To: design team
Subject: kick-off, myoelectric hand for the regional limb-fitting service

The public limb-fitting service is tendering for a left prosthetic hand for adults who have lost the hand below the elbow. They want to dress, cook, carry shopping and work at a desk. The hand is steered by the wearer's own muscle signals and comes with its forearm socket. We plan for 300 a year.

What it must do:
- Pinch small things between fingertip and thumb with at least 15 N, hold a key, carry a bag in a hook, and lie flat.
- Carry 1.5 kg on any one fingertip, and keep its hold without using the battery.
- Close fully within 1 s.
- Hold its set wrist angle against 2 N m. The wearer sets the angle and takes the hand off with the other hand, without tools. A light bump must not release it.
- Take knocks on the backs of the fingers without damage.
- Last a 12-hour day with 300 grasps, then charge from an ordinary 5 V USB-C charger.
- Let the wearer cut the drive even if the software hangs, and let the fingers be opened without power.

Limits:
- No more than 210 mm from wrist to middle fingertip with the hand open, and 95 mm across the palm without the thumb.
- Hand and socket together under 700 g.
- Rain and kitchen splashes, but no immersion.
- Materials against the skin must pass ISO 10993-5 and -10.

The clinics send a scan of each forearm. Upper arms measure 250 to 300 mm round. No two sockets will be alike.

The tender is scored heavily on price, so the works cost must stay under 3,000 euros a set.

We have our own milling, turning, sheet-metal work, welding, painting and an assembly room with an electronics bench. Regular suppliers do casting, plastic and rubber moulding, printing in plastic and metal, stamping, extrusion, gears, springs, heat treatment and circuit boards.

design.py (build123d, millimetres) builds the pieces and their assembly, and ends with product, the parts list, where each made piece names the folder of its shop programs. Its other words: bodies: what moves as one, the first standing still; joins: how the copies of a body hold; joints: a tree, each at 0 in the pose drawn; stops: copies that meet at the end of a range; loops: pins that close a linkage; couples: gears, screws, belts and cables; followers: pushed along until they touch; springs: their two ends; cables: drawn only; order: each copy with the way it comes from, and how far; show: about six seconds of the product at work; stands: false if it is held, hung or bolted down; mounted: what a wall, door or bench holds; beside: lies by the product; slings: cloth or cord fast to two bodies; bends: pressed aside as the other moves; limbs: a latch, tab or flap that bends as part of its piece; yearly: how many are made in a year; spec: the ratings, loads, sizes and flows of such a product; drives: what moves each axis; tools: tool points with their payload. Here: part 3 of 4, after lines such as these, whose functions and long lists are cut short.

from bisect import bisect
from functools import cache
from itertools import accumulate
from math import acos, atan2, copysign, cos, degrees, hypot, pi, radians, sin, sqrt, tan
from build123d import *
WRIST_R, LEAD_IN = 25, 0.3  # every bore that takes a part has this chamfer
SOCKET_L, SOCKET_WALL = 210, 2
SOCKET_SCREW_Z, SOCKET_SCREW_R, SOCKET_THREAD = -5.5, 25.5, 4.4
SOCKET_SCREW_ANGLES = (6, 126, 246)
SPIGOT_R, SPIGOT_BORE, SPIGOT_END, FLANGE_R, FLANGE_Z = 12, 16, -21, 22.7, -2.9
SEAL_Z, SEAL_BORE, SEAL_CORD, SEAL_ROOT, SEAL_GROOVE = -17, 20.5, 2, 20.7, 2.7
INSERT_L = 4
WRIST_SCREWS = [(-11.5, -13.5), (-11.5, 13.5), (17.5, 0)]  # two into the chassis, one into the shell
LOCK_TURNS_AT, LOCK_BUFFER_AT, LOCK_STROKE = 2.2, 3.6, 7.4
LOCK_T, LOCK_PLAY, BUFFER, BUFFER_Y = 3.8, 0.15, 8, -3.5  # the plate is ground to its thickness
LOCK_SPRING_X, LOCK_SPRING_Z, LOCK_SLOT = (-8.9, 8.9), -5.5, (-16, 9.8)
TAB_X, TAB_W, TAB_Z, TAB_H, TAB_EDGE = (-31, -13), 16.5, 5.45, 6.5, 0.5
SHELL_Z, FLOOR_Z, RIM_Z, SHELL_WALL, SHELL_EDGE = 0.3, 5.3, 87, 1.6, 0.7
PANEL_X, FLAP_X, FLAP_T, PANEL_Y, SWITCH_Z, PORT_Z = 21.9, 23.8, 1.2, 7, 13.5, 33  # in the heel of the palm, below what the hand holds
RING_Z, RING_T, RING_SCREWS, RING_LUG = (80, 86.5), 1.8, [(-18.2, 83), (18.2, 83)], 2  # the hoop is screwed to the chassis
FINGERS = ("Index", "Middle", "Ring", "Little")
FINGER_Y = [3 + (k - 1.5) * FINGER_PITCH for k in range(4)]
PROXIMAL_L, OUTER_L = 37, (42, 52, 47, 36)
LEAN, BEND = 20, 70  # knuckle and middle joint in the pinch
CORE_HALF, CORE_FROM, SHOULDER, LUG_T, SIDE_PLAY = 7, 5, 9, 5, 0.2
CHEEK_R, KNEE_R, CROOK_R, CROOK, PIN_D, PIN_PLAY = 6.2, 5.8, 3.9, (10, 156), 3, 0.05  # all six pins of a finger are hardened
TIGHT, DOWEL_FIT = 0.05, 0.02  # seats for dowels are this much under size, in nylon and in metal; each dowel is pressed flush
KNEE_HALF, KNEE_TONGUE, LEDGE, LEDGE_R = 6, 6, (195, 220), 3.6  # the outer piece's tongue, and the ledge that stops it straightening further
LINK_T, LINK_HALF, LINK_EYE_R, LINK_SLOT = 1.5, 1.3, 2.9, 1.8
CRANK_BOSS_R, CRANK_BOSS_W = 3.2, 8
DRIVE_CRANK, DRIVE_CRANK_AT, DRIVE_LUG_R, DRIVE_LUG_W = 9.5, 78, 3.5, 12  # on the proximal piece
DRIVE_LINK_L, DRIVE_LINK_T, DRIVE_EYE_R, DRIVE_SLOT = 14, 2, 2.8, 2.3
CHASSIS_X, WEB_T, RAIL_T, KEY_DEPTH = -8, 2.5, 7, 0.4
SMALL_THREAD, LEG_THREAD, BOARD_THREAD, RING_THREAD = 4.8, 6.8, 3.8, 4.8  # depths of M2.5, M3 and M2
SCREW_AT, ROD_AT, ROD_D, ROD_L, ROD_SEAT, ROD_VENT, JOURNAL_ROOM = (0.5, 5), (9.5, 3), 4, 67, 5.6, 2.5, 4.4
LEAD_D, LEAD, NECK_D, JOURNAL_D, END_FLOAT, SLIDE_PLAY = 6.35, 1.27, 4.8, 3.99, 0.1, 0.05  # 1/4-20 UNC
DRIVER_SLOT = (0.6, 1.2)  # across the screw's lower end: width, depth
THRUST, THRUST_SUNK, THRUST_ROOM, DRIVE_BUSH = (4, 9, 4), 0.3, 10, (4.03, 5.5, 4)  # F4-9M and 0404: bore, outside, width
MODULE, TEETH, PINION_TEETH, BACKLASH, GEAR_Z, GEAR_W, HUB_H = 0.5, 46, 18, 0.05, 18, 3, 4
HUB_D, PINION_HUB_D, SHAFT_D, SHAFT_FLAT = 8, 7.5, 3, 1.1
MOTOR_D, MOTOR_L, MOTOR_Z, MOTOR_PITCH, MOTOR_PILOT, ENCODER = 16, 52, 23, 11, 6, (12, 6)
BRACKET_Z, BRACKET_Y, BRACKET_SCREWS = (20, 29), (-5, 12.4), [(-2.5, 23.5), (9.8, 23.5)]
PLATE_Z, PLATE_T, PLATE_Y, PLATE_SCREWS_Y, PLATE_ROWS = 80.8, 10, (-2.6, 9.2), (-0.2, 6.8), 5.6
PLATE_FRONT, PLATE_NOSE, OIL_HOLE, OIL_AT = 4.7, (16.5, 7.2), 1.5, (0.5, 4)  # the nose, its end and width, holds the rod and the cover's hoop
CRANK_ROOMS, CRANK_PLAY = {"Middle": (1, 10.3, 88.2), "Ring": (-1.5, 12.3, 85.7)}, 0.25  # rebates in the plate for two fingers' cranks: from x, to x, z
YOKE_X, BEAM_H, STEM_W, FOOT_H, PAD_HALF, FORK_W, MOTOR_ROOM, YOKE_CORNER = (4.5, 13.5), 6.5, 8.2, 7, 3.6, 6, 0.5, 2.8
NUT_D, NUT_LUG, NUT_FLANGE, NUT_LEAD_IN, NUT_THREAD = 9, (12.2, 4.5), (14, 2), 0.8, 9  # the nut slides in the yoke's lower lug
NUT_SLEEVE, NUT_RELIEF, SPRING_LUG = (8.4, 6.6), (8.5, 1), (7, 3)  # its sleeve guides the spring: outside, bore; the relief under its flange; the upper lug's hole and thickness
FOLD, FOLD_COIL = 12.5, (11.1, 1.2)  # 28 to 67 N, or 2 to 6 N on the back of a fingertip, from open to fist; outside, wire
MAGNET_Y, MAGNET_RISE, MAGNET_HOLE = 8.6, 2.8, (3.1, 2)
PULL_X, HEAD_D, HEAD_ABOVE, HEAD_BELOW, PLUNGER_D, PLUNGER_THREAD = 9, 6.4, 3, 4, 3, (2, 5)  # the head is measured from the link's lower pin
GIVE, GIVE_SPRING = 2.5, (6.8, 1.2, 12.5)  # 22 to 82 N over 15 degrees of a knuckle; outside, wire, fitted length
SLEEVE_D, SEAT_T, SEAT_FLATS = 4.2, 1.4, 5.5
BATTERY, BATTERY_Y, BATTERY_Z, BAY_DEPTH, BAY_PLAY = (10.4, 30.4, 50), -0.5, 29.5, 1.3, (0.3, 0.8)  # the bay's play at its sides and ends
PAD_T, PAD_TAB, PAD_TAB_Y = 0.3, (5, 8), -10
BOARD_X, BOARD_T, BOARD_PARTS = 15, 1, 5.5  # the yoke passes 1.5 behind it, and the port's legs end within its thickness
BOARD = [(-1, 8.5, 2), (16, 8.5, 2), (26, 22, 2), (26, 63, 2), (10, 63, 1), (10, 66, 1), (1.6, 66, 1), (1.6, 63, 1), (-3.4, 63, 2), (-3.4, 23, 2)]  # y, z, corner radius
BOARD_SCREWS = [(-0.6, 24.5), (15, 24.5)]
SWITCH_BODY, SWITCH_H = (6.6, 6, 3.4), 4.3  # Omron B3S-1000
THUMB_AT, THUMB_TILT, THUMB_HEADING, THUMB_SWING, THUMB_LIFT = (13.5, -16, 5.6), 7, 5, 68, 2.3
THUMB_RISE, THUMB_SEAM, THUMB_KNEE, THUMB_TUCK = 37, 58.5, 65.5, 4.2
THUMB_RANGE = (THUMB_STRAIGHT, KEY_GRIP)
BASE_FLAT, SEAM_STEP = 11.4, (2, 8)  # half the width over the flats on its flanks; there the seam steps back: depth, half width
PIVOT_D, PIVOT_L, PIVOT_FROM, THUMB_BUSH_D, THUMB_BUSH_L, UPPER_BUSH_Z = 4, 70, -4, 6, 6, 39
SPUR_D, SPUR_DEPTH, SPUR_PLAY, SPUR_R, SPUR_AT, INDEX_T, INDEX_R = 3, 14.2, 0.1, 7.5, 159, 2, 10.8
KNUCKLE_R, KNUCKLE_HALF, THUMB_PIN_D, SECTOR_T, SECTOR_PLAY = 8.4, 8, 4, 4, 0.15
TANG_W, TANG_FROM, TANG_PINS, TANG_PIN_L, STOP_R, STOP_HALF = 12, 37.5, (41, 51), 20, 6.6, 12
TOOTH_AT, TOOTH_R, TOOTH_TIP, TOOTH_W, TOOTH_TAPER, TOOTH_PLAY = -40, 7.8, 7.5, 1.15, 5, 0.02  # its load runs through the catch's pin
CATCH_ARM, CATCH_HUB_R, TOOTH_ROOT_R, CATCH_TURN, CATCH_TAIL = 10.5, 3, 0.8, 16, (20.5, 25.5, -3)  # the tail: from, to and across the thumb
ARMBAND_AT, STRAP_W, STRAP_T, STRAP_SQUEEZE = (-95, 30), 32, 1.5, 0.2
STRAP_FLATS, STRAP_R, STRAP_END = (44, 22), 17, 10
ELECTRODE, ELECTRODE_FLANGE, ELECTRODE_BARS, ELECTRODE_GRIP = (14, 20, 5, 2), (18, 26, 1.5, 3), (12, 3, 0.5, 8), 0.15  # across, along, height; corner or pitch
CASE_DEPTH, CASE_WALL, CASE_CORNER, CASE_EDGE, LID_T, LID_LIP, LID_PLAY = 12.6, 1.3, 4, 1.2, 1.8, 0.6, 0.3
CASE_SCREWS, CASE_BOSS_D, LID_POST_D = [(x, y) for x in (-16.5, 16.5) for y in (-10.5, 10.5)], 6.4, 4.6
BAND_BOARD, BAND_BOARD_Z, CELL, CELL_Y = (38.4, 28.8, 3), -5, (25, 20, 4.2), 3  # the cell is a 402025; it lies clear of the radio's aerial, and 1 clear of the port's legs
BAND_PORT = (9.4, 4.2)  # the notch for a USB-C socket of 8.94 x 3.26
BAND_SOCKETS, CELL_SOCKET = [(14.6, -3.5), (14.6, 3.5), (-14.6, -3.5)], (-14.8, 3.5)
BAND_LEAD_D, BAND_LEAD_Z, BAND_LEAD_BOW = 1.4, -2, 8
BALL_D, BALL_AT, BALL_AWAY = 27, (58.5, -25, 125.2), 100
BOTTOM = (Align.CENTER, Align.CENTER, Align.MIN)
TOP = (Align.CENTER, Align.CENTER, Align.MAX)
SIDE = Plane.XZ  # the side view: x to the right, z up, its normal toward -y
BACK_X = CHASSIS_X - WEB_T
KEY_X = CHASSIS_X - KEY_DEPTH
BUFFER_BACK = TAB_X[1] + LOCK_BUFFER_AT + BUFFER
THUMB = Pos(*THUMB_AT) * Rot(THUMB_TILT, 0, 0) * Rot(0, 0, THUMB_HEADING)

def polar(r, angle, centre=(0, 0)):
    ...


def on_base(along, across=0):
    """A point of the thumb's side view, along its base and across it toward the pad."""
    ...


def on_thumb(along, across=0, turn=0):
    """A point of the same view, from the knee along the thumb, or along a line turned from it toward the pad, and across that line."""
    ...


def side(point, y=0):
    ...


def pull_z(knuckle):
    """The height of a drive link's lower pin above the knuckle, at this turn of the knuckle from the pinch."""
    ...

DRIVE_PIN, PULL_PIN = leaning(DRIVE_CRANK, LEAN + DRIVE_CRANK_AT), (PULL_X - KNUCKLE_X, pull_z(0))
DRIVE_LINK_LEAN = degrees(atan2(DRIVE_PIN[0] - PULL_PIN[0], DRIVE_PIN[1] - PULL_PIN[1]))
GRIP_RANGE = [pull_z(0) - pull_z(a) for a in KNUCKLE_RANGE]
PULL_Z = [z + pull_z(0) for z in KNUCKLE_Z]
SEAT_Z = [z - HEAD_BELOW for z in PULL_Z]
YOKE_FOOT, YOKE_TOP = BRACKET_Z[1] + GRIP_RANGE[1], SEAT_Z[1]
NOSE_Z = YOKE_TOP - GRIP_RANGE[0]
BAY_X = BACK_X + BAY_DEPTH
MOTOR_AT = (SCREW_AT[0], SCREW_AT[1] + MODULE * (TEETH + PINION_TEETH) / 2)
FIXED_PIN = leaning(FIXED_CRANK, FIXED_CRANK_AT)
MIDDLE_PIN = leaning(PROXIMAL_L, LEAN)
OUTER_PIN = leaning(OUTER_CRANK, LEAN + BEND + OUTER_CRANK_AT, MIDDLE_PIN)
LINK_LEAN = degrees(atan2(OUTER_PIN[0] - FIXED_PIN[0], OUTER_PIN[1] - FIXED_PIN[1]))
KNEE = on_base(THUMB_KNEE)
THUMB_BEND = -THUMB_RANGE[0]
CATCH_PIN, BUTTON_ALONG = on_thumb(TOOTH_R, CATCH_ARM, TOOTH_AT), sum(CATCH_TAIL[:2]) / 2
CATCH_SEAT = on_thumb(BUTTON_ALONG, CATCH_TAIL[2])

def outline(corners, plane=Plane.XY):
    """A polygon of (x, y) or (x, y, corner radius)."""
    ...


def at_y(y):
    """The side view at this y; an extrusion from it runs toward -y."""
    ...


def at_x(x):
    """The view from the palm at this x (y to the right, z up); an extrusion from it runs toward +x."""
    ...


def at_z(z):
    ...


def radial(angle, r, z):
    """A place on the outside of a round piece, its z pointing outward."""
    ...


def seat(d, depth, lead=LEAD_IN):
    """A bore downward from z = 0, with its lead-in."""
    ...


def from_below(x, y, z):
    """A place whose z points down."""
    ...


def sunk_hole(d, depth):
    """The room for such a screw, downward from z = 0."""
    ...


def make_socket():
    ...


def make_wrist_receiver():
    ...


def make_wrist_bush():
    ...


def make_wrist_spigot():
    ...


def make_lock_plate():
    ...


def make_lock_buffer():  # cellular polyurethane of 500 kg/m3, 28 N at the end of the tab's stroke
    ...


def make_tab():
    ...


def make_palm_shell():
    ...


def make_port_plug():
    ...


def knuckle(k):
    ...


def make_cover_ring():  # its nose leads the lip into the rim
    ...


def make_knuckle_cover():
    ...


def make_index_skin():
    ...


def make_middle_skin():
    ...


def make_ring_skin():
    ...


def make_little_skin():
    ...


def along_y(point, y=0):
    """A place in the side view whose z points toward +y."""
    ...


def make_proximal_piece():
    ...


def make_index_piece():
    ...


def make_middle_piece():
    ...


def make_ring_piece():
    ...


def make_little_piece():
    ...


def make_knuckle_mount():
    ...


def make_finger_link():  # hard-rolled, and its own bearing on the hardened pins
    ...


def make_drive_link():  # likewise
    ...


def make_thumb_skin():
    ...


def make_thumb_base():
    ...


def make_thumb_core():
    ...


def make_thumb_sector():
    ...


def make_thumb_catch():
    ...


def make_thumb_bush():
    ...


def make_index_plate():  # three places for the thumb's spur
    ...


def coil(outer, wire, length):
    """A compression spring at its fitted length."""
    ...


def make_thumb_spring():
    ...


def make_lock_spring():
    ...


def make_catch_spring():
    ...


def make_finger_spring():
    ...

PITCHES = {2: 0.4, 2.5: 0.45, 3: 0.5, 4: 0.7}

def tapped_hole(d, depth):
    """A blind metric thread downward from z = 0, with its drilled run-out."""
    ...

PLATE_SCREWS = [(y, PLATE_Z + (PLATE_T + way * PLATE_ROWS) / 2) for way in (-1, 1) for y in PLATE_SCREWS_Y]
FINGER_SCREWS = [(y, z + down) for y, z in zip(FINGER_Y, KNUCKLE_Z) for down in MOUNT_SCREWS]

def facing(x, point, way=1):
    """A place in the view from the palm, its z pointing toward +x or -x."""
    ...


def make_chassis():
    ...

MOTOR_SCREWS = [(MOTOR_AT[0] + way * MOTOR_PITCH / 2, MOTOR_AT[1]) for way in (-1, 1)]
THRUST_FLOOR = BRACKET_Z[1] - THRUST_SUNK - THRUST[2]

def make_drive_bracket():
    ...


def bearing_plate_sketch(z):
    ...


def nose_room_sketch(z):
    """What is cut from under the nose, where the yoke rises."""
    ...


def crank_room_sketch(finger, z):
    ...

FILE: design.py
def make_bearing_plate():
    top = PLATE_Z + PLATE_T
    with BuildPart() as plate:
        extrude(bearing_plate_sketch(PLATE_Z), PLATE_T, dir=(0, 0, 1))
        extrude(nose_room_sketch(PLATE_Z), NOSE_Z - PLATE_Z, dir=(0, 0, 1), mode=Mode.SUBTRACT)
        for finger, (_, _, floor) in CRANK_ROOMS.items():
            extrude(crank_room_sketch(finger, top), top - floor, dir=(0, 0, -1), mode=Mode.SUBTRACT)
        with Locations(from_below(*SCREW_AT, PLATE_Z)):
            add(seat(*DRIVE_BUSH[1:]), mode=Mode.SUBTRACT)
        with Locations(from_below(*OIL_AT, PLATE_Z)):
            Cylinder(OIL_HOLE / 2, PLATE_T, align=TOP, mode=Mode.SUBTRACT)
        with Locations(from_below(*ROD_AT, NOSE_Z)):
            add(seat(ROD_D + DOWEL_FIT, top - NOSE_Z), mode=Mode.SUBTRACT)
        with Locations(*[facing(KEY_X, point, -1) for point in PLATE_SCREWS]):
            add(tapped_hole(2.5, SMALL_THREAD), mode=Mode.SUBTRACT)
    return plate.part


LOW_SHOULDER, TOP_SHOULDER = THRUST_FLOOR + THRUST[2] + END_FLOAT, PLATE_Z - THRUST[2]
HUB_END = GEAR_Z - GEAR_W - HUB_H
SCREW_ENDS = (HUB_END - 2, PLATE_Z + DRIVE_BUSH[2] - 0.4)
THREAD_Z = (LOW_SHOULDER, YOKE_FOOT - GRIP_RANGE[0] + NUT_THREAD + FOLD / 2)
COLLAR_Z = TOP_SHOULDER - 2


def make_lead_screw():
    (low, top), shaft, journal, neck, r = SCREW_ENDS, SHAFT_D / 2 - 0.01, JOURNAL_D / 2, NECK_D / 2, LEAD_D / 2
    with BuildPart() as screw:
        revolve(outline([(0, low), (shaft - LEAD_IN, low), (shaft, low + LEAD_IN), (shaft, GEAR_Z), (journal - 0.2, GEAR_Z), (journal, GEAR_Z + LEAD_IN),
                         (journal, LOW_SHOULDER), (neck, LOW_SHOULDER), (r, LOW_SHOULDER + r - neck), (r, THREAD_Z[1]), (neck, THREAD_Z[1]), (neck, COLLAR_Z),
                         (r, COLLAR_Z), (r, TOP_SHOULDER), (journal, TOP_SHOULDER), (journal, top - LEAD_IN), (journal - LEAD_IN, top), (0, top)], SIDE), Axis.Z)
        with Locations((SHAFT_FLAT + 1, 0, low)):
            Box(2, 4, GEAR_Z - GEAR_W - low, align=BOTTOM, mode=Mode.SUBTRACT)
        with Locations((0, 0, low)):
            Box(DRIVER_SLOT[0], 4, DRIVER_SLOT[1], align=BOTTOM, mode=Mode.SUBTRACT)
    return screw.part


NUT_Z, FORK_TOP, FORK_FLOOR = YOKE_FOOT + NUT_LUG[1], PULL_Z[0] + HEAD_ABOVE, PULL_Z[0] - DRIVE_EYE_R - 0.3
SPRING_LUG_Z = TOP_SHOULDER + GRIP_RANGE[0] - 0.5 - SPRING_LUG[1]
FOLD_SPRING = (*FOLD_COIL, SPRING_LUG_Z - NUT_Z - NUT_FLANGE[1])
STEM_BACK = SCREW_AT[0] + FOLD_COIL[0] / 2 + 0.3
NUT_FLAT, NUT_TOP = STEM_BACK - SCREW_AT[0] - 3 * SLIDE_PLAY, SPRING_LUG_Z - FOLD - NUT_Z
MAGNET_AT = (MAGNET_Y, YOKE_FOOT + MAGNET_RISE)


def make_drive_nut():  # z = 0 under its flange, which presses the yoke down to close the hand; the flat slides on the yoke's stem and keeps it from turning
    r, rim, sleeve, bore, neck = (d / 2 for d in (NUT_D - SLIDE_PLAY, NUT_FLANGE[0], *NUT_SLEEVE, NUT_RELIEF[0]))
    length, flange, relief = NUT_LUG[1], NUT_FLANGE[1], NUT_RELIEF[1]
    with BuildPart() as nut:
        revolve(outline([(LEAD_D / 2, -length), (r - NUT_LEAD_IN, -length), (r, 2 * NUT_LEAD_IN - length), (r, -relief), (neck, -relief), (neck, 0), (rim, 0), (rim, flange),
                         (sleeve, flange), (sleeve, NUT_TOP), (bore, NUT_TOP), (bore, NUT_THREAD - length), (LEAD_D / 2, NUT_THREAD - length)], SIDE), Axis.Z)
        with Locations((NUT_FLAT, 0, 0)):
            Box(rim, 2 * rim, flange, align=(Align.MIN, Align.CENTER, Align.MIN), mode=Mode.SUBTRACT)
    return nut.part


def make_fold_spring():
    return coil(*FOLD_SPRING)


def yoke_sketch(x):
    """A stem on the guide rod, a beam with a pad under each sprung finger, and an arm that rises over the thumb to the index finger's fork."""
    (index, middle, ring, little), (_, z1, z2, z3) = FINGER_Y, SEAT_Z
    left, right, lug = ROD_AT[1] - STEM_W / 2, ROD_AT[1] + STEM_W / 2, SCREW_AT[1] + NUT_LUG[0] / 2
    end, inner, outer = little + HEAD_D / 2, index + FORK_W / 2, index - FORK_W / 2
    return outline([(left, YOKE_FOOT), (lug, YOKE_FOOT), (lug, YOKE_FOOT + FOOT_H, 0.5), (right, YOKE_FOOT + FOOT_H, 1.6), (right, z2 - BEAM_H, 1.6),
                    (ring + PAD_HALF + 0.5, z2 - BEAM_H, 3), (little - PAD_HALF - 2, z3 - BEAM_H, 2), (end, z3 - BEAM_H, 0.5), (end, z3, 0.5),
                    (little - PAD_HALF - 0.5, z3, 3), (ring + PAD_HALF + 2, z2, 2), (right, z2, 1.6), (right, z1, 0.5), (middle - PAD_HALF - 0.5, z1, 3),
                    (inner, FORK_FLOOR, 1.6), (inner, FORK_TOP, 0.5), (outer, FORK_TOP, 0.5), (outer, FORK_FLOOR - 4, 2), (inner + 2, FORK_FLOOR - 6.2, 3),
                    (middle - PAD_HALF - 0.5, z1 - BEAM_H, 2), (left, z1 - BEAM_H, 1.6)], at_x(x))


def band_sketch(x, z0, z1, spare=0):
    """A band across the back of the stem, as wide as its lugs."""
    y0, y1 = ROD_AT[1] - STEM_W / 2 - spare, SCREW_AT[1] + NUT_LUG[0] / 2 + spare
    return outline([(y0, z0), (y1, z0), (y1, z1), (y0, z1)], at_x(x))


def lug_sketches(x):
    """The nut's lug and the spring's."""
    return [band_sketch(x, YOKE_FOOT, NUT_Z), band_sketch(x, SPRING_LUG_Z, SPRING_LUG_Z + SPRING_LUG[1])]


def yoke_corner_sketch(z):
    """What is cut from the beam's end to clear the cover's hoop."""
    return at_z(z) * Pos(YOKE_X[1] - YOKE_CORNER / 2, FINGER_Y[3] + HEAD_D / 2 - YOKE_CORNER / 2) * Rot(0, 0, -45) * outline([(-9, 0), (9, 0), (9, 10), (-9, 10)])


def make_yoke():
    back, front = YOKE_X
    with BuildPart() as yoke:
        extrude(yoke_sketch(back), front - back, dir=(1, 0, 0))
        extrude(lug_sketches(back), back - SCREW_AT[0] + NUT_LUG[0] / 2, dir=(-1, 0, 0))
        extrude(band_sketch(back, NUT_Z, SPRING_LUG_Z, 3), STEM_BACK - back, dir=(1, 0, 0), mode=Mode.SUBTRACT)
        with Locations((*SCREW_AT, SPRING_LUG_Z + SPRING_LUG[1])):  # room for the upper thrust bearing
            Cylinder(THRUST_ROOM / 2, FORK_TOP - SPRING_LUG_Z, align=BOTTOM, mode=Mode.SUBTRACT)
            Cylinder(SPRING_LUG[0] / 2, SPRING_LUG[1], align=TOP, mode=Mode.SUBTRACT)
        with Locations((*MOTOR_AT, FORK_TOP)):
            Cylinder(MOTOR_D / 2 + MOTOR_ROOM, FORK_TOP - NUT_Z, align=TOP, mode=Mode.SUBTRACT)
        extrude(yoke_corner_sketch(YOKE_TOP), YOKE_TOP - NUT_Z, dir=(0, 0, -1), mode=Mode.SUBTRACT)
        with Locations((PULL_X, FINGER_Y[0], FORK_FLOOR)):
            Box(20, DRIVE_SLOT, 10, align=BOTTOM, mode=Mode.SUBTRACT)
        with Locations(Pos(PULL_X, FINGER_Y[0] - FORK_W / 2, PULL_Z[0]) * Rot(90, 0, 0)):
            add(seat(PIN_D - DOWEL_FIT, FORK_W), mode=Mode.SUBTRACT)
        with Locations(*[(PULL_X, y, z) for y, z in zip(FINGER_Y[1:], SEAT_Z[1:])]):
            add(seat(PLUNGER_D, BEAM_H), mode=Mode.SUBTRACT)
        with Locations(Pos(*ROD_AT, YOKE_TOP), from_below(*ROD_AT, YOKE_FOOT)):
            add(seat(*DRIVE_BUSH[1:]), mode=Mode.SUBTRACT)
            Cylinder(JOURNAL_ROOM / 2, YOKE_TOP - YOKE_FOOT, align=TOP, mode=Mode.SUBTRACT)
        with Locations((*SCREW_AT, NUT_Z)):
            Cylinder(NUT_D / 2, NUT_LUG[1], align=TOP, mode=Mode.SUBTRACT)
        with Locations(facing(front, MAGNET_AT)):  # for the Hall switch's magnet
            Cylinder(MAGNET_HOLE[0] / 2, MAGNET_HOLE[1], align=TOP, mode=Mode.SUBTRACT)
    return yoke.part


PLUNGER_L = BEAM_H + GIVE
SLEEVE_L = GIVE_SPRING[2] - GIVE


def make_plunger():  # z = 0 under its head; a screwdriver in the link's slot turns it into its spring seat
    r, stem, thread, top, end = HEAD_D / 2, (PLUNGER_D - SLIDE_PLAY) / 2, PLUNGER_THREAD[0] / 2, HEAD_BELOW + HEAD_ABOVE, -PLUNGER_L - PLUNGER_THREAD[1]
    relief, root = -PLUNGER_L - 1, thread - 0.25
    with BuildPart() as plunger:
        revolve(outline([(0, end), (thread - 0.25, end), (thread, end + 0.25), (thread, relief), (root, relief), (root, -PLUNGER_L), (stem - 0.15, -PLUNGER_L),
                         (stem, 0.15 - PLUNGER_L), (stem, 0), (r, 0), (r, top), (0, top)], SIDE), Axis.Z)
        with Locations((0, 0, HEAD_BELOW - DRIVE_EYE_R - 0.3)):
            Box(10, DRIVE_SLOT, 10, align=BOTTOM, mode=Mode.SUBTRACT)
        with Locations(along_y((0, HEAD_BELOW), r)):
            add(seat(PIN_D - DOWEL_FIT, HEAD_D), mode=Mode.SUBTRACT)
    return plunger.part


def make_spring_seat():  # z = 0 at the end of its sleeve, which meets the yoke when the finger has given all it can
    r, rim = SLEEVE_D / 2, HEAD_D / 2
    with BuildPart() as sleeve:
        revolve(outline([(0, 0), (r - 0.15, 0), (r, -0.15), (r, -SLEEVE_L), (rim, -SLEEVE_L), (rim, -SLEEVE_L - SEAT_T), (0, -SLEEVE_L - SEAT_T)], SIDE), Axis.Z)
        with GridLocations(0, SEAT_FLATS + 2, 1, 2):
            Box(HEAD_D, 2, SLEEVE_L + SEAT_T, align=TOP, mode=Mode.SUBTRACT)
        add(tapped_hole(PLUNGER_THREAD[0], PLUNGER_THREAD[1] + 1), mode=Mode.SUBTRACT)
    return sleeve.part


def gear_sketch(teeth):
    """Involute teeth of 20 degrees, the first one on +x."""
    pitch, pressure = MODULE * teeth / 2, radians(20)
    base, root, tip = pitch * cos(pressure), pitch - 1.25 * MODULE, pitch + MODULE
    foot = max(base, root)

    def half_angle(r):
        roll = acos(min(base / r, 1))
        return degrees((pi * MODULE / 2 - BACKLASH) / (2 * pitch) + tan(pressure) - pressure - tan(roll) + roll)

    with BuildSketch() as sketch:
        with BuildLine():
            for k in range(teeth):
                at = k * 360 / teeth
                for way in (-1, 1):
                    if foot > root:
                        Line(*[polar(r, at + way * half_angle(r)) for r in (root, foot)])
                    ThreePointArc(*[polar(r, at + way * half_angle(r)) for r in (foot, pitch, tip)])
                Line(polar(tip, at - half_angle(tip)), polar(tip, at + half_angle(tip)))
                Line(polar(root, at + half_angle(root)), polar(root, at + 360 / teeth - half_angle(root)))
        make_face()
    return sketch.face()

def spur_gear(teeth, hub):
    with BuildPart() as gear:
        extrude(gear_sketch(teeth), GEAR_W, dir=(0, 0, 1))
        Cylinder(hub / 2, GEAR_W + HUB_H, align=BOTTOM)
        with Locations(from_below(0, 0, 0)):
            add(seat(SHAFT_D, GEAR_W + HUB_H), mode=Mode.SUBTRACT)
        with Locations(facing(0, (0, GEAR_W + HUB_H / 2))):
            Cylinder(1.25, hub, align=BOTTOM, mode=Mode.SUBTRACT)
    return gear.part


def make_spur_gear():
    return spur_gear(TEETH, HUB_D)


def make_motor_pinion():
    return spur_gear(PINION_TEETH, PINION_HUB_D)


def make_board():
    """x runs across the hand, y up it."""
    with BuildPart() as board:
        extrude(outline(BOARD), BOARD_T, dir=(0, 0, 1))
        with Locations(*BOARD_SCREWS):
            Hole(1.1)
    return board.part


def make_battery_pad():  # stretch-release foam tape under the whole pack: a pull on its tab frees it
    with BuildPart() as pad:
        with BuildSketch():
            RectangleRounded(BATTERY[1], BATTERY[2] + BAY_PLAY[1], 2)
            with Locations((PAD_TAB_Y - BATTERY_Y, -BATTERY[2] / 2)):
                RectangleRounded(PAD_TAB[0], 2 * PAD_TAB[1], 2)
        extrude(amount=PAD_T)
    return pad.part


# ================================================================ armband
STRAP_X, STRAP_Y = (flat / 2 + STRAP_R + STRAP_T for flat in STRAP_FLATS)
# places on the strap's outer face: y runs along the arm, z points at it
CASE = at_y(STRAP_Y).location * Pos(0, STRAP_W / 2)
ELECTRODES = [Rot(0, 0, -turn) * at_y(reach).location * Pos(0, STRAP_W / 2) for turn, reach in ((90, STRAP_X), (180, STRAP_Y), (270, STRAP_X))]
CASE_FLOOR, LID_Z = CASE_WALL - CASE_DEPTH, STRAP_T - STRAP_SQUEEZE


def strap_window():
    width, length, _, corner = ELECTRODE
    with BuildSketch() as sketch:
        RectangleRounded(width - 2 * ELECTRODE_GRIP, length - 2 * ELECTRODE_GRIP, corner - ELECTRODE_GRIP)
    return sketch.face()


def make_band_strap():
    with BuildPart() as strap:
        with BuildSketch():
            RectangleRounded(2 * STRAP_X, 2 * STRAP_Y, STRAP_R + STRAP_T)
            RectangleRounded(2 * (STRAP_X - STRAP_T), 2 * (STRAP_Y - STRAP_T), STRAP_R, mode=Mode.SUBTRACT)
            with Locations((0, STRAP_Y)):
                Rectangle(2 * STRAP_END, 4 * STRAP_T, mode=Mode.SUBTRACT)
        extrude(amount=STRAP_W)
        extrude([place * strap_window() for place in ELECTRODES], STRAP_T, mode=Mode.SUBTRACT)
        with Locations(*[CASE * Pos(*point) for point in CASE_SCREWS]):
            Cylinder(LID_POST_D / 2 + 0.1, STRAP_T, align=BOTTOM, mode=Mode.SUBTRACT)
    return strap.part


def case_sketch(z, inset=0):
    with BuildSketch(at_z(z)) as sketch:
        RectangleRounded(STRAP_FLATS[0] - 2 * inset, STRAP_W - 2 * inset, CASE_CORNER - inset)
    return sketch.sketch


def make_band_case():  # z = 0 at its rim, which bears on the strap
    with BuildPart() as case:
        extrude(case_sketch(0), -CASE_DEPTH)
        fillet(case.edges().group_by(Axis.Z)[0], CASE_EDGE)
        extrude(case_sketch(0, CASE_WALL), CASE_FLOOR, mode=Mode.SUBTRACT)
        with Locations(*[(x, y, BAND_BOARD_Z) for x, y in CASE_SCREWS]):
            Cylinder(CASE_BOSS_D / 2, BAND_BOARD_Z - CASE_FLOOR, align=TOP)
            Cylinder(1.5, BAND_BOARD_Z - CASE_FLOOR, align=TOP, mode=Mode.SUBTRACT)
        with Locations((0, STRAP_W / 2)):
            Box(BAND_PORT[0], 4 * CASE_WALL, BAND_PORT[1], align=TOP, mode=Mode.SUBTRACT)
        with Locations(*[(copysign(STRAP_FLATS[0] / 2, x), y) for x, y in BAND_SOCKETS]):  # each lead is laid in its notch, and sealed there with silicone
            Box(4 * CASE_WALL, BAND_LEAD_D + 0.2, BAND_LEAD_D / 2 + 0.1 - BAND_LEAD_Z, align=TOP, mode=Mode.SUBTRACT)
    return case.part


def make_band_lid():  # its posts pass through the strap's ends and press the board onto the case's bosses
    width, front = 2 * (STRAP_END - LID_PLAY), BAND_BOARD_Z + BOARD_T
    with BuildPart() as lid:
        extrude(case_sketch(LID_Z), LID_T)
        fillet(lid.edges().group_by(Axis.Z)[-1], CASE_EDGE / 2)
        with Locations((0, 0, LID_Z)):
            Box(width, STRAP_W, LID_Z - 0.1, align=TOP)
            Box(width, STRAP_W - 2 * (CASE_WALL + LID_PLAY), LID_Z + LID_LIP, align=TOP)
        with Locations(*[(x, y, LID_Z + LID_T) for x, y in CASE_SCREWS]):
            Cylinder(LID_POST_D / 2, LID_Z + LID_T - front, align=TOP)
            add(sunk_hole(2, LID_Z + LID_T - front), mode=Mode.SUBTRACT)
    return lid.part


def make_band_board():
    with BuildPart() as board:
        with BuildSketch():
            RectangleRounded(*BAND_BOARD)
        extrude(amount=BOARD_T)
        with Locations(*CASE_SCREWS):
            Hole(1.1)
    return board.part


# ================================================================ bought parts
def rod(d, length, lead=0):
    with BuildPart() as part:
        Cylinder(d / 2, length, align=BOTTOM)
        if lead:
            chamfer(part.edges().filter_by(GeomType.CIRCLE), lead)
    return part.part


def dowel(d, length):
    return rod(d, length, d / 10)


def ring(bore, outside, length):
    with BuildPart() as part:
        Cylinder(outside / 2, length, align=BOTTOM)
        Hole(bore / 2)
    return part.part


def screw(d, length, head, key, key_top):
    """head: its outline (r, z) from the shank upward; key: across the flats of its socket."""
    with BuildPart() as part:
        revolve(outline([(0, -length), (0.4 * d, -length), (d / 2, 0.1 * d - length), *head, (0, head[-1][1])], SIDE), Axis.Z)
        with BuildSketch(at_z(key_top)):
            RegularPolygon(key / 2, 6, major_radius=False)
        extrude(amount=-0.44 * d, mode=Mode.SUBTRACT)
    return part.part


def sunk_screw(d, length):
    return screw(d, length, [(d / 2, -0.62 * d), (1.12 * d, 0)], {2: 1.3, 2.5: 1.5, 3: 2}[d], 0)


def cap_screw(d, length):
    head, key = {2: (3.8, 1.5), 2.5: (4.5, 2)}[d]
    return screw(d, length, [(d / 2, 0), (head / 2, 0), (head / 2, d)], key, d)


def set_screw(d, length):
    return screw(d, length, [(d / 2, 0)], 1.3, 0)


def insert(d):
    with BuildPart() as part:
        Cylinder(d / 2 + 0.5, INSERT_L, align=TOP)
        Hole(d / 2)
    return part.part


def make_wrist_seal():
    with BuildPart() as seal:
        Torus((SEAL_BORE + SEAL_CORD) / 2, SEAL_CORD / 2)
    return seal.part


def make_motor():
    """Gearhead, motor and encoder, up from the face at z = 0."""
    r, cap, pilot, bore, top = MOTOR_D / 2, ENCODER[0] / 2, MOTOR_PILOT / 2 - 0.02, SHAFT_D / 2 + 0.05, MOTOR_L + ENCODER[1]
    with BuildPart() as motor:
        revolve(outline([(bore, 6), (bore, -1.5), (pilot - 0.2, -1.5), (pilot, -1.3), (pilot, 0), (r, 0), (r, 12), (r - 0.4, 12), (r - 0.4, 12.6), (r, 12.6),
                         (r, MOTOR_L, 0.5), (cap, MOTOR_L), (cap, top, 0.8), (0, top), (0, 6)], SIDE), Axis.Z)
        with Locations((-MOTOR_PITCH / 2, 0), (MOTOR_PITCH / 2, 0)):
            Cylinder(1, 4, align=BOTTOM, mode=Mode.SUBTRACT)
    return motor.part


def make_motor_shaft():
    with BuildPart() as shaft:
        with Locations((0, 0, HUB_END - MOTOR_Z)):
            add(rod(SHAFT_D - 0.01, MOTOR_Z - HUB_END + 6, LEAD_IN))
            with Locations((SHAFT_FLAT + 1, 0)):
                Box(2, 4, HUB_H + 4, align=BOTTOM, mode=Mode.SUBTRACT)
    return shaft.part


def make_battery():
    with BuildPart() as pack:
        with BuildSketch():
            RectangleRounded(*BATTERY[:2], BATTERY[0] / 4)
        extrude(amount=BATTERY[2])
    return pack.part


def make_power_switch():
    with BuildPart() as switch:
        Box(*SWITCH_BODY, align=BOTTOM)
        Cylinder(1.65, SWITCH_H, align=BOTTOM)
    return switch.part


def make_charging_port():
    """USB Type-C: a mouth of 8.34 x 2.56 round its tongue."""
    with BuildPart() as port:
        with BuildSketch():
            SlotOverall(8.94, 3.16)
        extrude(amount=BOARD_PARTS)
        with BuildSketch(at_z(0.8)):
            SlotOverall(8.34, 2.56)
            Rectangle(6.69, 0.7, mode=Mode.SUBTRACT)
        extrude(amount=BOARD_PARTS, mode=Mode.SUBTRACT)
    return port.part


def make_electrode():
    """z = 0 under its flange; three stainless bars on top meet the skin."""
    with BuildPart() as electrode:
        for (width, length, height, corner), way in ((ELECTRODE, -1), (ELECTRODE_FLANGE, 1)):
            with BuildSketch():
                RectangleRounded(width, length, corner)
            extrude(amount=way * height)
        with BuildSketch(at_z(ELECTRODE_FLANGE[2])), GridLocations(0, ELECTRODE_BARS[3], 1, 3):
            SlotOverall(*ELECTRODE_BARS[:2])
        extrude(amount=ELECTRODE_BARS[2])
    return electrode.part


def make_band_cell():
    with BuildPart() as cell:
        Box(*CELL, align=BOTTOM)
        fillet(cell.edges().filter_by(Axis.X), CELL[2] / 4)
    return cell.part


def make_ball():
    with BuildPart() as ball:
        Sphere(BALL_D / 2)
    return ball.part


# ================================================================ places
HAND = Pos(0, 0, SOCKET_L)
KNUCKLES = [HAND * knuckle(k) for k in range(4)]
PROXIMALS = [place * Rot(0, LEAN, 0) for place in KNUCKLES]
OUTERS = [place * Pos(0, 0, PROXIMAL_L) * Rot(0, BEND, 0) for place in PROXIMALS]
BASE = HAND * THUMB
PLUNGERS = [HAND * Pos(PULL_X, y, z) for y, z in zip(FINGER_Y[1:], SEAT_Z[1:])]
GEARS = [HAND * from_below(*SCREW_AT, GEAR_Z), HAND * from_below(*MOTOR_AT, GEAR_Z) * Rot(0, 0, 180 / PINION_TEETH)]
THRUSTS = [HAND * Pos(*SCREW_AT, THRUST_FLOOR), HAND * from_below(*SCREW_AT, PLATE_Z)]
BUSHES = [HAND * place for place in (Pos(*SCREW_AT, BRACKET_Z[0]), Pos(*SCREW_AT, PLATE_Z), Pos(*ROD_AT, YOKE_FOOT), from_below(*ROD_AT, YOKE_TOP))]
WRIST_SCREW_AT = [HAND * from_below(x, y, FLANGE_Z + 0.1) for x, y in WRIST_SCREWS]
BOARD_FRONT = HAND * at_x(BOARD_X + BOARD_T).location
ARMBAND = Pos(*ARMBAND_AT)
POD = ARMBAND * CASE

if __name__ == "__main__":
    socket_screw, wrist_screw, chassis_screw, motor_screw = sunk_screw(3, 6), sunk_screw(3, 14), sunk_screw(2.5, 6), sunk_screw(2, 6)
    board_screw, hoop_screw, plate_screw, gear_screw = cap_screw(2, 4), cap_screw(2, 6), cap_screw(2.5, 6), set_screw(2.5, 3)
    knuckle_pin, middle_pin, link_pin, crank_pin = dowel(PIN_D, 2 * CORE_HALF), dowel(PIN_D, 2 * KNEE_HALF), dowel(PIN_D, LUG_T), dowel(PIN_D, CRANK_BOSS_W)
    drive_pin, pull_pin, sector_pin = dowel(PIN_D, DRIVE_LUG_W), dowel(PIN_D, FORK_W), dowel(PIN_D, TANG_PIN_L)
    mount, proximal, link, drive_link = make_knuckle_mount(), make_proximal_piece(), make_finger_link(), make_drive_link()
    plunger, spring, spring_seat, bush, drive_bush = make_plunger(), make_finger_spring(), make_spring_seat(), make_thumb_bush(), ring(*DRIVE_BUSH)
    race, runner = ring(THRUST[0] + 0.2, THRUST[1], THRUST[2] - 1.2), ring(THRUST[0], THRUST[1] - 0.2, 1.2)
    electrode, band_insert, band_screw = make_electrode(), insert(2), sunk_screw(2, 12)
    assembly = Compound(children=[
        HAND * make_socket(),  # Socket-1
        HAND * make_wrist_receiver(),  # Wrist receiver-1
        HAND * make_wrist_bush(),  # Wrist bush-1
        *[HAND * radial(a, SOCKET_SCREW_R, SOCKET_SCREW_Z) * socket_screw for a in SOCKET_SCREW_ANGLES],  # Socket screw
        HAND * make_wrist_spigot(),  # Wrist spigot-1
        HAND * Pos(0, 0, SEAL_Z) * make_wrist_seal(),  # Wrist seal-1
        HAND * make_lock_plate(),  # Lock plate-1
        HAND * facing(LOCK_SPRING_X[0], (0, LOCK_SPRING_Z)) * make_lock_spring(),  # Lock spring-1
        HAND * Pos(BUFFER_BACK - BUFFER / 2, BUFFER_Y, FLOOR_Z) * make_lock_buffer(),  # Lock buffer-1
        HAND * make_tab(),  # Tab-1
        *[place * wrist_screw for place in WRIST_SCREW_AT[:2]],  # Wrist screw
        WRIST_SCREW_AT[2] * sunk_screw(3, 8),  # Shell screw-1
        HAND * from_below(*WRIST_SCREWS[2], SHELL_Z) * insert(3),  # Shell insert-1
        HAND * make_palm_shell(),  # Palm shell-1
        HAND * make_knuckle_cover(),  # Knuckle cover-1
        HAND * make_cover_ring(),  # Cover ring-1
        *[HAND * facing(CHASSIS_X - RAIL_T - RING_LUG, point, -1) * hoop_screw for point in RING_SCREWS],  # Hoop screw
        HAND * make_chassis(),  # Chassis-1
        *[HAND * facing(BACK_X, point, -1) * chassis_screw for point in BRACKET_SCREWS + FINGER_SCREWS],  # Chassis screw
        *[HAND * facing(BACK_X, point, -1) * plate_screw for point in PLATE_SCREWS],  # Plate screw
        HAND * make_drive_bracket(),  # Drive bracket-1
        HAND * make_bearing_plate(),  # Bearing plate-1
        *[place * drive_bush for place in BUSHES],  # Drive bush
        *[place * race for place in THRUSTS],  # Thrust bearing race
        *[place * Pos(0, 0, THRUST[2] - 1.2) * runner for place in THRUSTS],  # Thrust bearing runner
        HAND * Pos(*SCREW_AT) * make_lead_screw(),  # Lead screw-1
        HAND * Pos(*ROD_AT, BRACKET_Z[1] - ROD_SEAT) * dowel(ROD_D, ROD_L),  # Guide rod-1
        HAND * Pos(*MOTOR_AT, MOTOR_Z) * make_motor(),  # Gearmotor-1
        GEARS[1] * from_below(0, 0, GEAR_Z - MOTOR_Z) * make_motor_shaft(),  # Gearmotor shaft-1
        *[HAND * from_below(*point, BRACKET_Z[0]) * motor_screw for point in MOTOR_SCREWS],  # Motor screw
        GEARS[0] * make_spur_gear(),  # Spur gear-1
        GEARS[1] * make_motor_pinion(),  # Motor pinion-1
        *[place * facing(SHAFT_FLAT + 3, (0, GEAR_W + HUB_H / 2)) * gear_screw for place in GEARS],  # Gear screw
        HAND * make_yoke(),  # Yoke-1
        HAND * Pos(*SCREW_AT, NUT_Z) * make_drive_nut(),  # Drive nut-1
        HAND * Pos(*SCREW_AT, NUT_Z + NUT_FLANGE[1]) * make_fold_spring(),  # Fold spring-1
        HAND * facing(YOKE_X[1] - MAGNET_HOLE[1], MAGNET_AT) * rod(3, 2, 0.15),  # Home magnet-1
        *[place * plunger for place in PLUNGERS],  # Plunger
        *[place * Pos(0, 0, -BEAM_H - GIVE_SPRING[2]) * spring for place in PLUNGERS],  # Finger spring
        *[place * Pos(0, 0, -PLUNGER_L) * spring_seat for place in PLUNGERS],  # Spring seat
        *[place * along_y(PULL_PIN, -FORK_W / 2) * pull_pin for place in KNUCKLES],  # Pull pin
        *[place * at_y(DRIVE_LINK_T / 2).location * Pos(*PULL_PIN) * Rot(0, 0, 90 - DRIVE_LINK_LEAN) * drive_link for place in KNUCKLES],  # Drive link
        *[place * along_y(DRIVE_PIN, -DRIVE_LUG_W / 2) * drive_pin for place in KNUCKLES],  # Drive pin
        *[place * mount for place in KNUCKLES],  # Knuckle mount
        *[place * along_y((0, 0), -CORE_HALF) * knuckle_pin for place in KNUCKLES],  # Knuckle pin
        *[place * along_y(FIXED_PIN, -LUG_T / 2) * link_pin for place in KNUCKLES],  # Link pin
        *[place * along_y(OUTER_PIN, -CRANK_BOSS_W / 2) * crank_pin for place in KNUCKLES],  # Crank pin
        *[place * along_y(MIDDLE_PIN, -KNEE_HALF) * middle_pin for place in KNUCKLES],  # Middle pin
        *[place * at_y(LINK_T / 2).location * Pos(*FIXED_PIN) * Rot(0, 0, 90 - LINK_LEAN) * link for place in KNUCKLES],  # Finger link
        *[place * proximal for place in PROXIMALS],  # Proximal piece
        OUTERS[0] * make_index_piece(),  # Index piece-1
        OUTERS[1] * make_middle_piece(),  # Middle piece-1
        OUTERS[2] * make_ring_piece(),  # Ring piece-1
        OUTERS[3] * make_little_piece(),  # Little piece-1
        PROXIMALS[0] * make_index_skin(),  # Index skin-1
        PROXIMALS[1] * make_middle_skin(),  # Middle skin-1
        PROXIMALS[2] * make_ring_skin(),  # Ring skin-1
        PROXIMALS[3] * make_little_skin(),  # Little skin-1
        BASE * make_thumb_base(),  # Thumb base-1
        BASE * make_thumb_core(),  # Thumb core-1
        BASE * make_thumb_skin(),  # Thumb skin-1
        BASE * from_below(0, 0, THUMB_BUSH_L) * bush,  # Thumb bush-1
        BASE * Pos(0, 0, UPPER_BUSH_Z) * bush,  # Thumb bush-2
        BASE * Pos(0, 0, PIVOT_FROM) * dowel(PIVOT_D, PIVOT_L),  # Thumb pivot-1
        BASE * Pos(0, 0, UPPER_BUSH_Z + THUMB_BUSH_L) * make_thumb_spring(),  # Thumb spring-1
        BASE * Pos(*polar(SPUR_R, SPUR_AT), SPUR_DEPTH - 16) * dowel(SPUR_D, 16),  # Thumb spur-1
        BASE * Pos(0, 0, -INDEX_T) * make_index_plate(),  # Index plate-1
        BASE * make_thumb_sector(),  # Thumb sector-1
        *[BASE * along_y(on_base(along), BASE_FLAT - TANG_PIN_L) * sector_pin for along in TANG_PINS],  # Sector pin
        BASE * along_y(KNEE, -KNUCKLE_HALF) * dowel(THUMB_PIN_D, 2 * KNUCKLE_HALF),  # Thumb pin-1
        BASE * make_thumb_catch(),  # Thumb catch-1
        BASE * along_y(CATCH_PIN, -CORE_HALF) * dowel(PIN_D, 2 * CORE_HALF),  # Catch pin-1
        BASE * Pos(side(CATCH_SEAT)) * Rot(0, -THUMB_RISE - THUMB_BEND, 0) * make_catch_spring(),  # Catch spring-1
        HAND * at_x(BOARD_X).location * make_board(),  # Board-1
        *[HAND * facing(BOARD_X + BOARD_T, point) * board_screw for point in BOARD_SCREWS],  # Board screw
        HAND * at_x(BAY_X - PAD_T).location * Pos(BATTERY_Y, BATTERY_Z + BATTERY[2] / 2) * make_battery_pad(),  # Battery pad-1
        HAND * Pos(BAY_X - PAD_T - BATTERY[0] / 2, BATTERY_Y, BATTERY_Z) * make_battery(),  # Battery-1
        BOARD_FRONT * Pos(PANEL_Y, SWITCH_Z) * make_power_switch(),  # Power switch-1
        BOARD_FRONT * Pos(PANEL_Y, PORT_Z) * make_charging_port(),  # Charging port-1
        HAND * at_x(FLAP_X).location * Pos(PANEL_Y, SWITCH_Z) * make_port_plug(),  # Port plug-1
        HAND * Pos(*BALL_AT) * make_ball(),  # Ball-1
        ARMBAND * make_band_strap(),  # Band strap-1
        *[ARMBAND * place * Pos(0, 0, STRAP_T) * electrode for place in ELECTRODES],  # Electrode
        POD * make_band_case(),  # Band case-1
        *[POD * Pos(x, y, BAND_BOARD_Z) * band_insert for x, y in CASE_SCREWS],  # Band insert
        POD * Pos(0, CELL_Y, CASE_FLOOR) * make_band_cell(),  # Band cell-1
        POD * Pos(0, 0, BAND_BOARD_Z) * make_band_board(),  # Band board-1
        POD * make_band_lid(),  # Band lid-1
        *[POD * Pos(x, y, LID_Z + LID_T) * band_screw for x, y in CASE_SCREWS],  # Band screw
    ])


# ================================================================ product
def spot(place, *point):
    """Where a point of a place lies in the product."""
    return [round(v, 3) for v in (place * Pos(*point)).position]


def heading(place, *way):
    return [round(v, 5) for v in (place * Pos(*way)).position - place.position]


def copies(name, *numbers):
    return [f"{name}-{n}" for n in numbers]


def made(name, material, finish, **more):
    return {name: {"folder": name.lower().replace(" ", "_"), "material": material, "finish": finish, **more}}


def hardened(name):
    return {"bought": f"hardened and ground {name}", "material": "stainless steel 420", "finish": "stainless steel"}


def thread(male, d, pitch, start, end):
    return {"male": male, "d": d, "pitch": pitch, "from": list(start), "to": list(end)}


def put(names, way, travel):
    return {"put": names if isinstance(names, list) else [names], "from": list(way), "travel": travel}


UP, DOWN, PALM, BACK, OUTSIDE, INSIDE = (0, 0, 1), (0, 0, -1), (1, 0, 0), (-1, 0, 0), (0, 1, 0), (0, -1, 0)
SATIN, GLOSS, NYLON = "#1d1d1d paint", "#161616 plastic", "#3a3a3c plastic"
ALUMINIUM, STRONG_ALUMINIUM, STAINLESS, TURNED = "aluminium 6061-T6", "aluminium 7075-T6", "stainless steel 304", "stainless steel 303"
GEARMOTOR = "planetary gear motor 16 mm, 6.6:1, 7.4 V, 1970 rpm, coreless, 11 mN m at 2.1 A, with magnetic encoder"
THRUST_BEARING = "thrust ball bearing F4-9M, 4 x 9 x 4, C0 930 N"
PIVOT_UP, KNEE_AXIS = heading(BASE, 0, 0, 1), heading(BASE, 0, -1, 0)
KNEE_BACK = heading(BASE, 0, 1, 0)
THUMB_BACK, NOTCH_WAY = (heading(BASE, *(side(on_thumb(1, 0, turn)) - side(KNEE))) for turn in (-90, TOOTH_AT))
SHOW_OPEN, SHOW_PINCH, SHOW_KEY, SHOW_GRIP = (pull_z(0) - pull_z(a) for a in (-38, 10, 36, 40))
THUMB_ASIDE = {"ball": BALL_AWAY, "thumb.slide": THUMB_LIFT, "thumb.turn": -THUMB_SWING}
INDEX_PAD = spot(OUTERS[0], 3, 0, 0.88 * OUTER_L[0])

pieces = {
    **made("Socket", "PA12", SATIN), **made("Palm shell", "PA12", SATIN), **made("Thumb base", "PA12", SATIN),
    **made("Knuckle cover", "silicone", GLOSS), **made("Thumb skin", "silicone", GLOSS), **made("Port plug", "silicone", "black rubber"),
    **{name: piece for finger in FINGERS for name, piece in {**made(f"{finger} skin", "silicone", GLOSS), **made(f"{finger} piece", "PA12", NYLON)}.items()},
    **made("Proximal piece", "PA12", NYLON), **made("Thumb core", "PA12", NYLON), **made("Cover ring", "PA12", NYLON),
    **made("Knuckle mount", ALUMINIUM, "aluminium"),
    **made("Finger link", "phosphor bronze", "bronze"), **made("Drive link", "phosphor bronze", "bronze"),
    **made("Thumb spring", "spring steel", "steel"), **made("Lock spring", "spring steel", "steel"), **made("Finger spring", "spring steel", "steel"),
    **made("Fold spring", "spring steel", "steel"), **made("Catch spring", "spring steel", "steel"),
    **made("Thumb sector", STRONG_ALUMINIUM, "aluminium"), **made("Thumb catch", "phosphor bronze", "bronze"),
    **made("Chassis", STRONG_ALUMINIUM, "aluminium"), **made("Drive bracket", ALUMINIUM, "aluminium"), **made("Bearing plate", ALUMINIUM, "aluminium"),
    **made("Yoke", STRONG_ALUMINIUM, "aluminium"),
    **made("Lead screw", TURNED, "stainless steel", threads=[thread(True, LEAD_D, LEAD, (0, 0, THREAD_Z[0]), (0, 0, THREAD_Z[1]))]),
    **made("Drive nut", "phosphor bronze", "bronze", threads=[thread(False, LEAD_D, LEAD, (0, 0, -NUT_LUG[1]), (0, 0, NUT_THREAD - NUT_LUG[1]))]),
    **made("Plunger", "phosphor bronze", "bronze", threads=[thread(True, 2, PITCHES[2], (0, 0, -PLUNGER_L - 1), (0, 0, -PLUNGER_L - PLUNGER_THREAD[1]))]),
    **made("Spring seat", TURNED, "stainless steel", threads=[thread(False, 2, PITCHES[2], (0, 0, 0), (0, 0, -PLUNGER_THREAD[1] - 1))]),
    **made("Spur gear", "steel C45", "blackened steel"), **made("Motor pinion", "steel C45", "blackened steel"),
    **made("Thumb bush", "phosphor bronze", "bronze"), **made("Index plate", STAINLESS, "stainless steel"),
    **made("Wrist receiver", ALUMINIUM, "aluminium"), **made("Wrist spigot", ALUMINIUM, "aluminium"), **made("Wrist bush", "acetal (POM)", "white plastic"),
    **made("Lock plate", STAINLESS, "stainless steel"), **made("Tab", ALUMINIUM, "aluminium"), **made("Lock buffer", "foam", "#c9b27c rubber"),
    **made("Board", "FR4", "green plastic"), **made("Battery pad", "foam", "grey plastic"),
    "Socket screw": {"bought": "ISO10642 M3x6", "finish": "stainless steel"}, "Wrist screw": {"bought": "ISO10642 M3x14", "finish": "stainless steel"},
    "Shell screw": {"bought": "ISO10642 M3x8", "finish": "stainless steel"}, "Shell insert": {"bought": "INSERT M3x4"},
    "Chassis screw": {"bought": "ISO10642 M2.5x6"}, "Motor screw": {"bought": "ISO10642 M2x6"},
    "Board screw": {"bought": "ISO4762 M2x4"}, "Hoop screw": {"bought": "ISO4762 M2x6"}, "Plate screw": {"bought": "ISO4762 M2.5x6"},
    "Gear screw": {"bought": "ISO4026 M2.5x3"}, "Thumb spur": {"bought": "ISO2338 3x16"}, "Sector pin": {"bought": "ISO2338 3x20"},
    "Knuckle pin": hardened("dowel pin ISO 8734 3 x 14"), "Middle pin": hardened("dowel pin ISO 8734 3 x 12"),
    "Drive pin": hardened("dowel pin ISO 8734 3 x 12"), "Pull pin": hardened("dowel pin ISO 8734 3 x 6"),
    "Guide rod": hardened("precision shaft 4 h6 x 67"), "Thumb pivot": hardened("precision shaft 4 h6 x 70"),
    "Link pin": hardened("dowel pin 3 m6 x 5"), "Crank pin": hardened("dowel pin ISO 8734 3 x 8"),
    "Thumb pin": hardened("dowel pin ISO 8734 4 x 16"), "Catch pin": hardened("dowel pin ISO 8734 3 x 14"),
    "Drive bush": {"bought": "wrapped plain bearing bush 4 x 5.5 x 4, steel-backed bronze and PTFE", "material": "bronze", "finish": "bronze", "grams": 0.3},
    "Thrust bearing race": {"bought": THRUST_BEARING, "material": "bearing steel 100Cr6", "finish": "steel", "grams": 0.7},
    "Thrust bearing runner": {"bought": THRUST_BEARING, "material": "bearing steel 100Cr6", "finish": "steel", "grams": 0.4},
    "Wrist seal": {"bought": "ORING 20.5x2"}, "Home magnet": {"bought": "MAGNET 3x2"},
    "Gearmotor": {"bought": GEARMOTOR, "finish": "steel", "grams": 64,
                  "threads": [thread(False, 2, 0.4, (x, 0, 0), (x, 0, 4)) for x in (-MOTOR_PITCH / 2, MOTOR_PITCH / 2)]},
    "Gearmotor shaft": {"bought": GEARMOTOR, "finish": "steel", "grams": 1},
    "Battery": {"bought": "lithium polymer pack 2S 7.4 V 750 mAh, two 503048 cells, with protection, balancing and thermistor", "finish": "blue plastic", "grams": 32},
    "Power switch": {"bought": "sealed tactile switch Omron B3S-1000, 6 x 6.6 x 4.3, momentary, 24 V 50 mA", "finish": "black plastic", "grams": 0.3},
    "Charging port": {"bought": "USB-C socket, upright, 16 ways, 5 V 3 A, with legs 1 long at most", "finish": "stainless steel", "grams": 0.5},
    **made("Band strap", "silicone", "black rubber"), **made("Band case", "PA12", NYLON), **made("Band lid", "PA12", NYLON), **made("Band board", "FR4", "green plastic"),
    "Electrode": {"bought": "dry active EMG electrode 26 x 18 x 7, three stainless bars, gain 1000, 3.3 V 1 mA, with a three-core lead", "finish": "grey plastic", "grams": 3},
    "Band cell": {"bought": "lithium polymer cell 402025, 3.7 V 150 mAh, with protection and thermistor", "finish": "aluminium", "grams": 3.7},
    "Band insert": {"bought": "INSERT M2x4"}, "Band screw": {"bought": "ISO10642 M2x12", "finish": "stainless steel"},
    "Ball": {"bought": "plastic ball 27 mm", "material": "PP", "finish": "#c8c8c8 plastic", "grams": 8, "prop": True},
}

bodies = {
    "socket": ["Socket-1", "Wrist receiver-1", "Wrist bush-1", *copies("Socket screw", 1, 2, 3)],
    "palm": ["Wrist spigot-1", "Wrist seal-1", "Lock spring-1", "Lock buffer-1", *copies("Wrist screw", 1, 2), "Shell screw-1", "Shell insert-1", "Palm shell-1",
             "Knuckle cover-1", "Cover ring-1", *copies("Hoop screw", 1, 2), "Chassis-1", *copies("Chassis screw", *range(1, 11)), "Drive bracket-1", "Bearing plate-1",
             *copies("Plate screw", 1, 2, 3, 4),
             *copies("Drive bush", 1, 2), *copies("Thrust bearing race", 1, 2), "Guide rod-1", "Gearmotor-1", *copies("Motor screw", 1, 2),
             "Thumb pivot-1", "Thumb spring-1", "Index plate-1", "Board-1", *copies("Board screw", 1, 2), "Battery pad-1", "Battery-1",
             "Power switch-1", "Charging port-1", "Port plug-1", *[f"{name}-{n}" for name in ("Knuckle mount", "Knuckle pin", "Link pin") for n in (1, 2, 3, 4)]],
    "lock": ["Lock plate-1", "Tab-1"],
    "rotor": ["Gearmotor shaft-1", "Motor pinion-1", "Gear screw-2"],
    "screw": ["Lead screw-1", "Spur gear-1", "Gear screw-1", *copies("Thrust bearing runner", 1, 2)],
    "nut": ["Drive nut-1", "Fold spring-1"],
    "yoke": ["Yoke-1", *copies("Drive bush", 3, 4), "Home magnet-1", "Pull pin-1", *copies("Finger spring", 1, 2, 3)],
    "thumb base": ["Thumb base-1", *copies("Thumb bush", 1, 2), "Thumb spur-1", "Thumb sector-1", *copies("Sector pin", 1, 2)],
    "thumb": ["Thumb core-1", "Thumb skin-1", "Thumb pin-1", "Catch pin-1", "Catch spring-1"],
    "catch": ["Thumb catch-1"],
    "ball": ["Ball-1"],
}
ELECTRODE_COPIES, BAND_INSERTS, BAND_SCREWS = copies("Electrode", 1, 2, 3), copies("Band insert", 1, 2, 3, 4), copies("Band screw", 1, 2, 3, 4)
armband = ["Band strap-1", *ELECTRODE_COPIES, "Band case-1", *BAND_INSERTS, "Band cell-1", "Band board-1", "Band lid-1", *BAND_SCREWS]

# Screws that pass through plastic have a dry locking patch; the others and the plungers go in with medium threadlocker.
# Lead screw, gears, plungers, pins and lock plate are greased.
joins = [
    ["Wrist bush-1", "Wrist receiver-1", "press"], ["Shell insert-1", "Palm shell-1", "press"], ["Lock buffer-1", "Palm shell-1", "glue"],
    ["Knuckle cover-1", "Cover ring-1", "snap"],
    ["Drive bush-1", "Drive bracket-1", "press"], ["Drive bush-2", "Bearing plate-1", "press"], ["Guide rod-1", "Drive bracket-1", "press"],
    *[[part, "Yoke-1", "press"] for part in copies("Drive bush", 3, 4)], ["Home magnet-1", "Yoke-1", "glue"],
    *[[part, "Thumb base-1", "press"] for part in (*copies("Thumb bush", 1, 2), "Thumb spur-1")],
    *[[pin, part, "press"] for pin in copies("Sector pin", 1, 2) for part in ("Thumb base-1", "Thumb sector-1")],
    *[[pin, "Thumb core-1", "press"] for pin in ("Thumb pin-1", "Catch pin-1")],
    ["Thumb pivot-1", "Palm shell-1", "press"], ["Thumb pivot-1", "Index plate-1", "press"],
    ["Thumb skin-1", "Thumb core-1", "press"],
    ["Battery pad-1", "Chassis-1", "glue"], ["Battery-1", "Battery pad-1", "glue"],
    ["Power switch-1", "Board-1", "solder"], ["Charging port-1", "Board-1", "solder"], ["Port plug-1", "Palm shell-1", "snap"],
    *[[part, "Band strap-1", "press"] for part in ELECTRODE_COPIES], *[[part, "Band case-1", "press"] for part in BAND_INSERTS], ["Band cell-1", "Band case-1", "glue"],
]

joints = [
    {"name": "wrist", "type": "hinge", "on": "socket", "moves": "palm", "at": spot(HAND, 0, 0, 0), "axis": UP, "after": {"wrist lock": LOCK_TURNS_AT},
     "holds_by": ["Lock plate-1", "Wrist receiver-1"]},
    {"name": "wrist lock", "type": "slide", "on": "palm", "moves": "lock", "at": spot(HAND, TAB_X[0], 0, TAB_Z), "axis": PALM, "range": [0, LOCK_STROKE]},
    {"name": "grip", "type": "slide", "on": "palm", "moves": "nut", "at": spot(HAND, *SCREW_AT, NUT_Z), "axis": DOWN, "range": GRIP_RANGE, "after": THUMB_ASIDE},
    {"name": "fold", "type": "slide", "on": "nut", "moves": "yoke", "at": spot(HAND, *SCREW_AT, NUT_Z), "axis": DOWN, "range": [0, FOLD], "after": {**THUMB_ASIDE, "grip": GRIP_RANGE[0]}},
    {"name": "lead screw", "type": "hinge", "on": "palm", "moves": "screw", "at": spot(HAND, *SCREW_AT, BRACKET_Z[0]), "axis": UP},
    {"name": "motor", "type": "hinge", "on": "palm", "moves": "rotor", "at": spot(HAND, *MOTOR_AT, MOTOR_Z), "axis": UP},
    {"name": "thumb", "type": "turn-slide", "on": "palm", "moves": "thumb base", "at": spot(BASE, 0, 0, 0), "axis": PIVOT_UP,
     "range": {"slide": [0, THUMB_LIFT], "turn": [-THUMB_SWING, 0]}, "after": {"ball": BALL_AWAY, "thumb.slide": THUMB_LIFT}, "holds_by": ["Thumb spur-1", "Index plate-1"]},
    {"name": "thumb bend", "type": "hinge", "on": "thumb base", "moves": "thumb", "at": spot(BASE, *side(KNEE)), "axis": KNEE_AXIS, "range": THUMB_RANGE,
     "after": {**THUMB_ASIDE, "thumb catch": CATCH_TURN}, "holds_by": ["Thumb catch-1", "Thumb sector-1"]},
    {"name": "thumb catch", "type": "hinge", "on": "thumb", "moves": "catch", "at": spot(BASE, *side(CATCH_PIN)), "axis": KNEE_AXIS, "range": [0, CATCH_TURN]},
    {"name": "ball", "type": "slide", "on": "palm", "moves": "ball", "at": spot(HAND, *BALL_AT), "axis": INSIDE, "range": [0, BALL_AWAY], "loose": True},  # only the pinch holds it
]
stops = [
    *[{"joint": "wrist lock", "at": end, "between": ["Lock plate-1", "Palm shell-1"]} for end in (0, LOCK_STROKE)],
    {"joint": "grip", "at": GRIP_RANGE[0], "between": ["Yoke-1", "Bearing plate-1"]}, {"joint": "grip", "at": GRIP_RANGE[1], "between": ["Yoke-1", "Drive bracket-1"]},
    *[{"joint": "fold", "at": end, "between": ["Yoke-1", "Drive nut-1"]} for end in (0, FOLD)],
    *[{"joint": "thumb.turn", "at": end, "between": ["Thumb base-1", "Palm shell-1"]} for end in (-THUMB_SWING, 0)],
    *[{"joint": "thumb bend", "at": end, "between": ["Thumb core-1", "Thumb base-1"]} for end in THUMB_RANGE],
    *[{"joint": "thumb catch", "at": end, "between": ["Thumb catch-1", part]} for end, part in ((0, "Thumb sector-1"), (CATCH_TURN, "Thumb core-1"))],
]
couples = [
    {"follows": "lead screw", "drive": "grip", "ratio": 360 / LEAD, "between": ["Lead screw-1", "Drive nut-1"]},
    {"follows": "motor", "drive": "lead screw", "ratio": -TEETH / PINION_TEETH, "between": ["Motor pinion-1", "Spur gear-1"]},
]
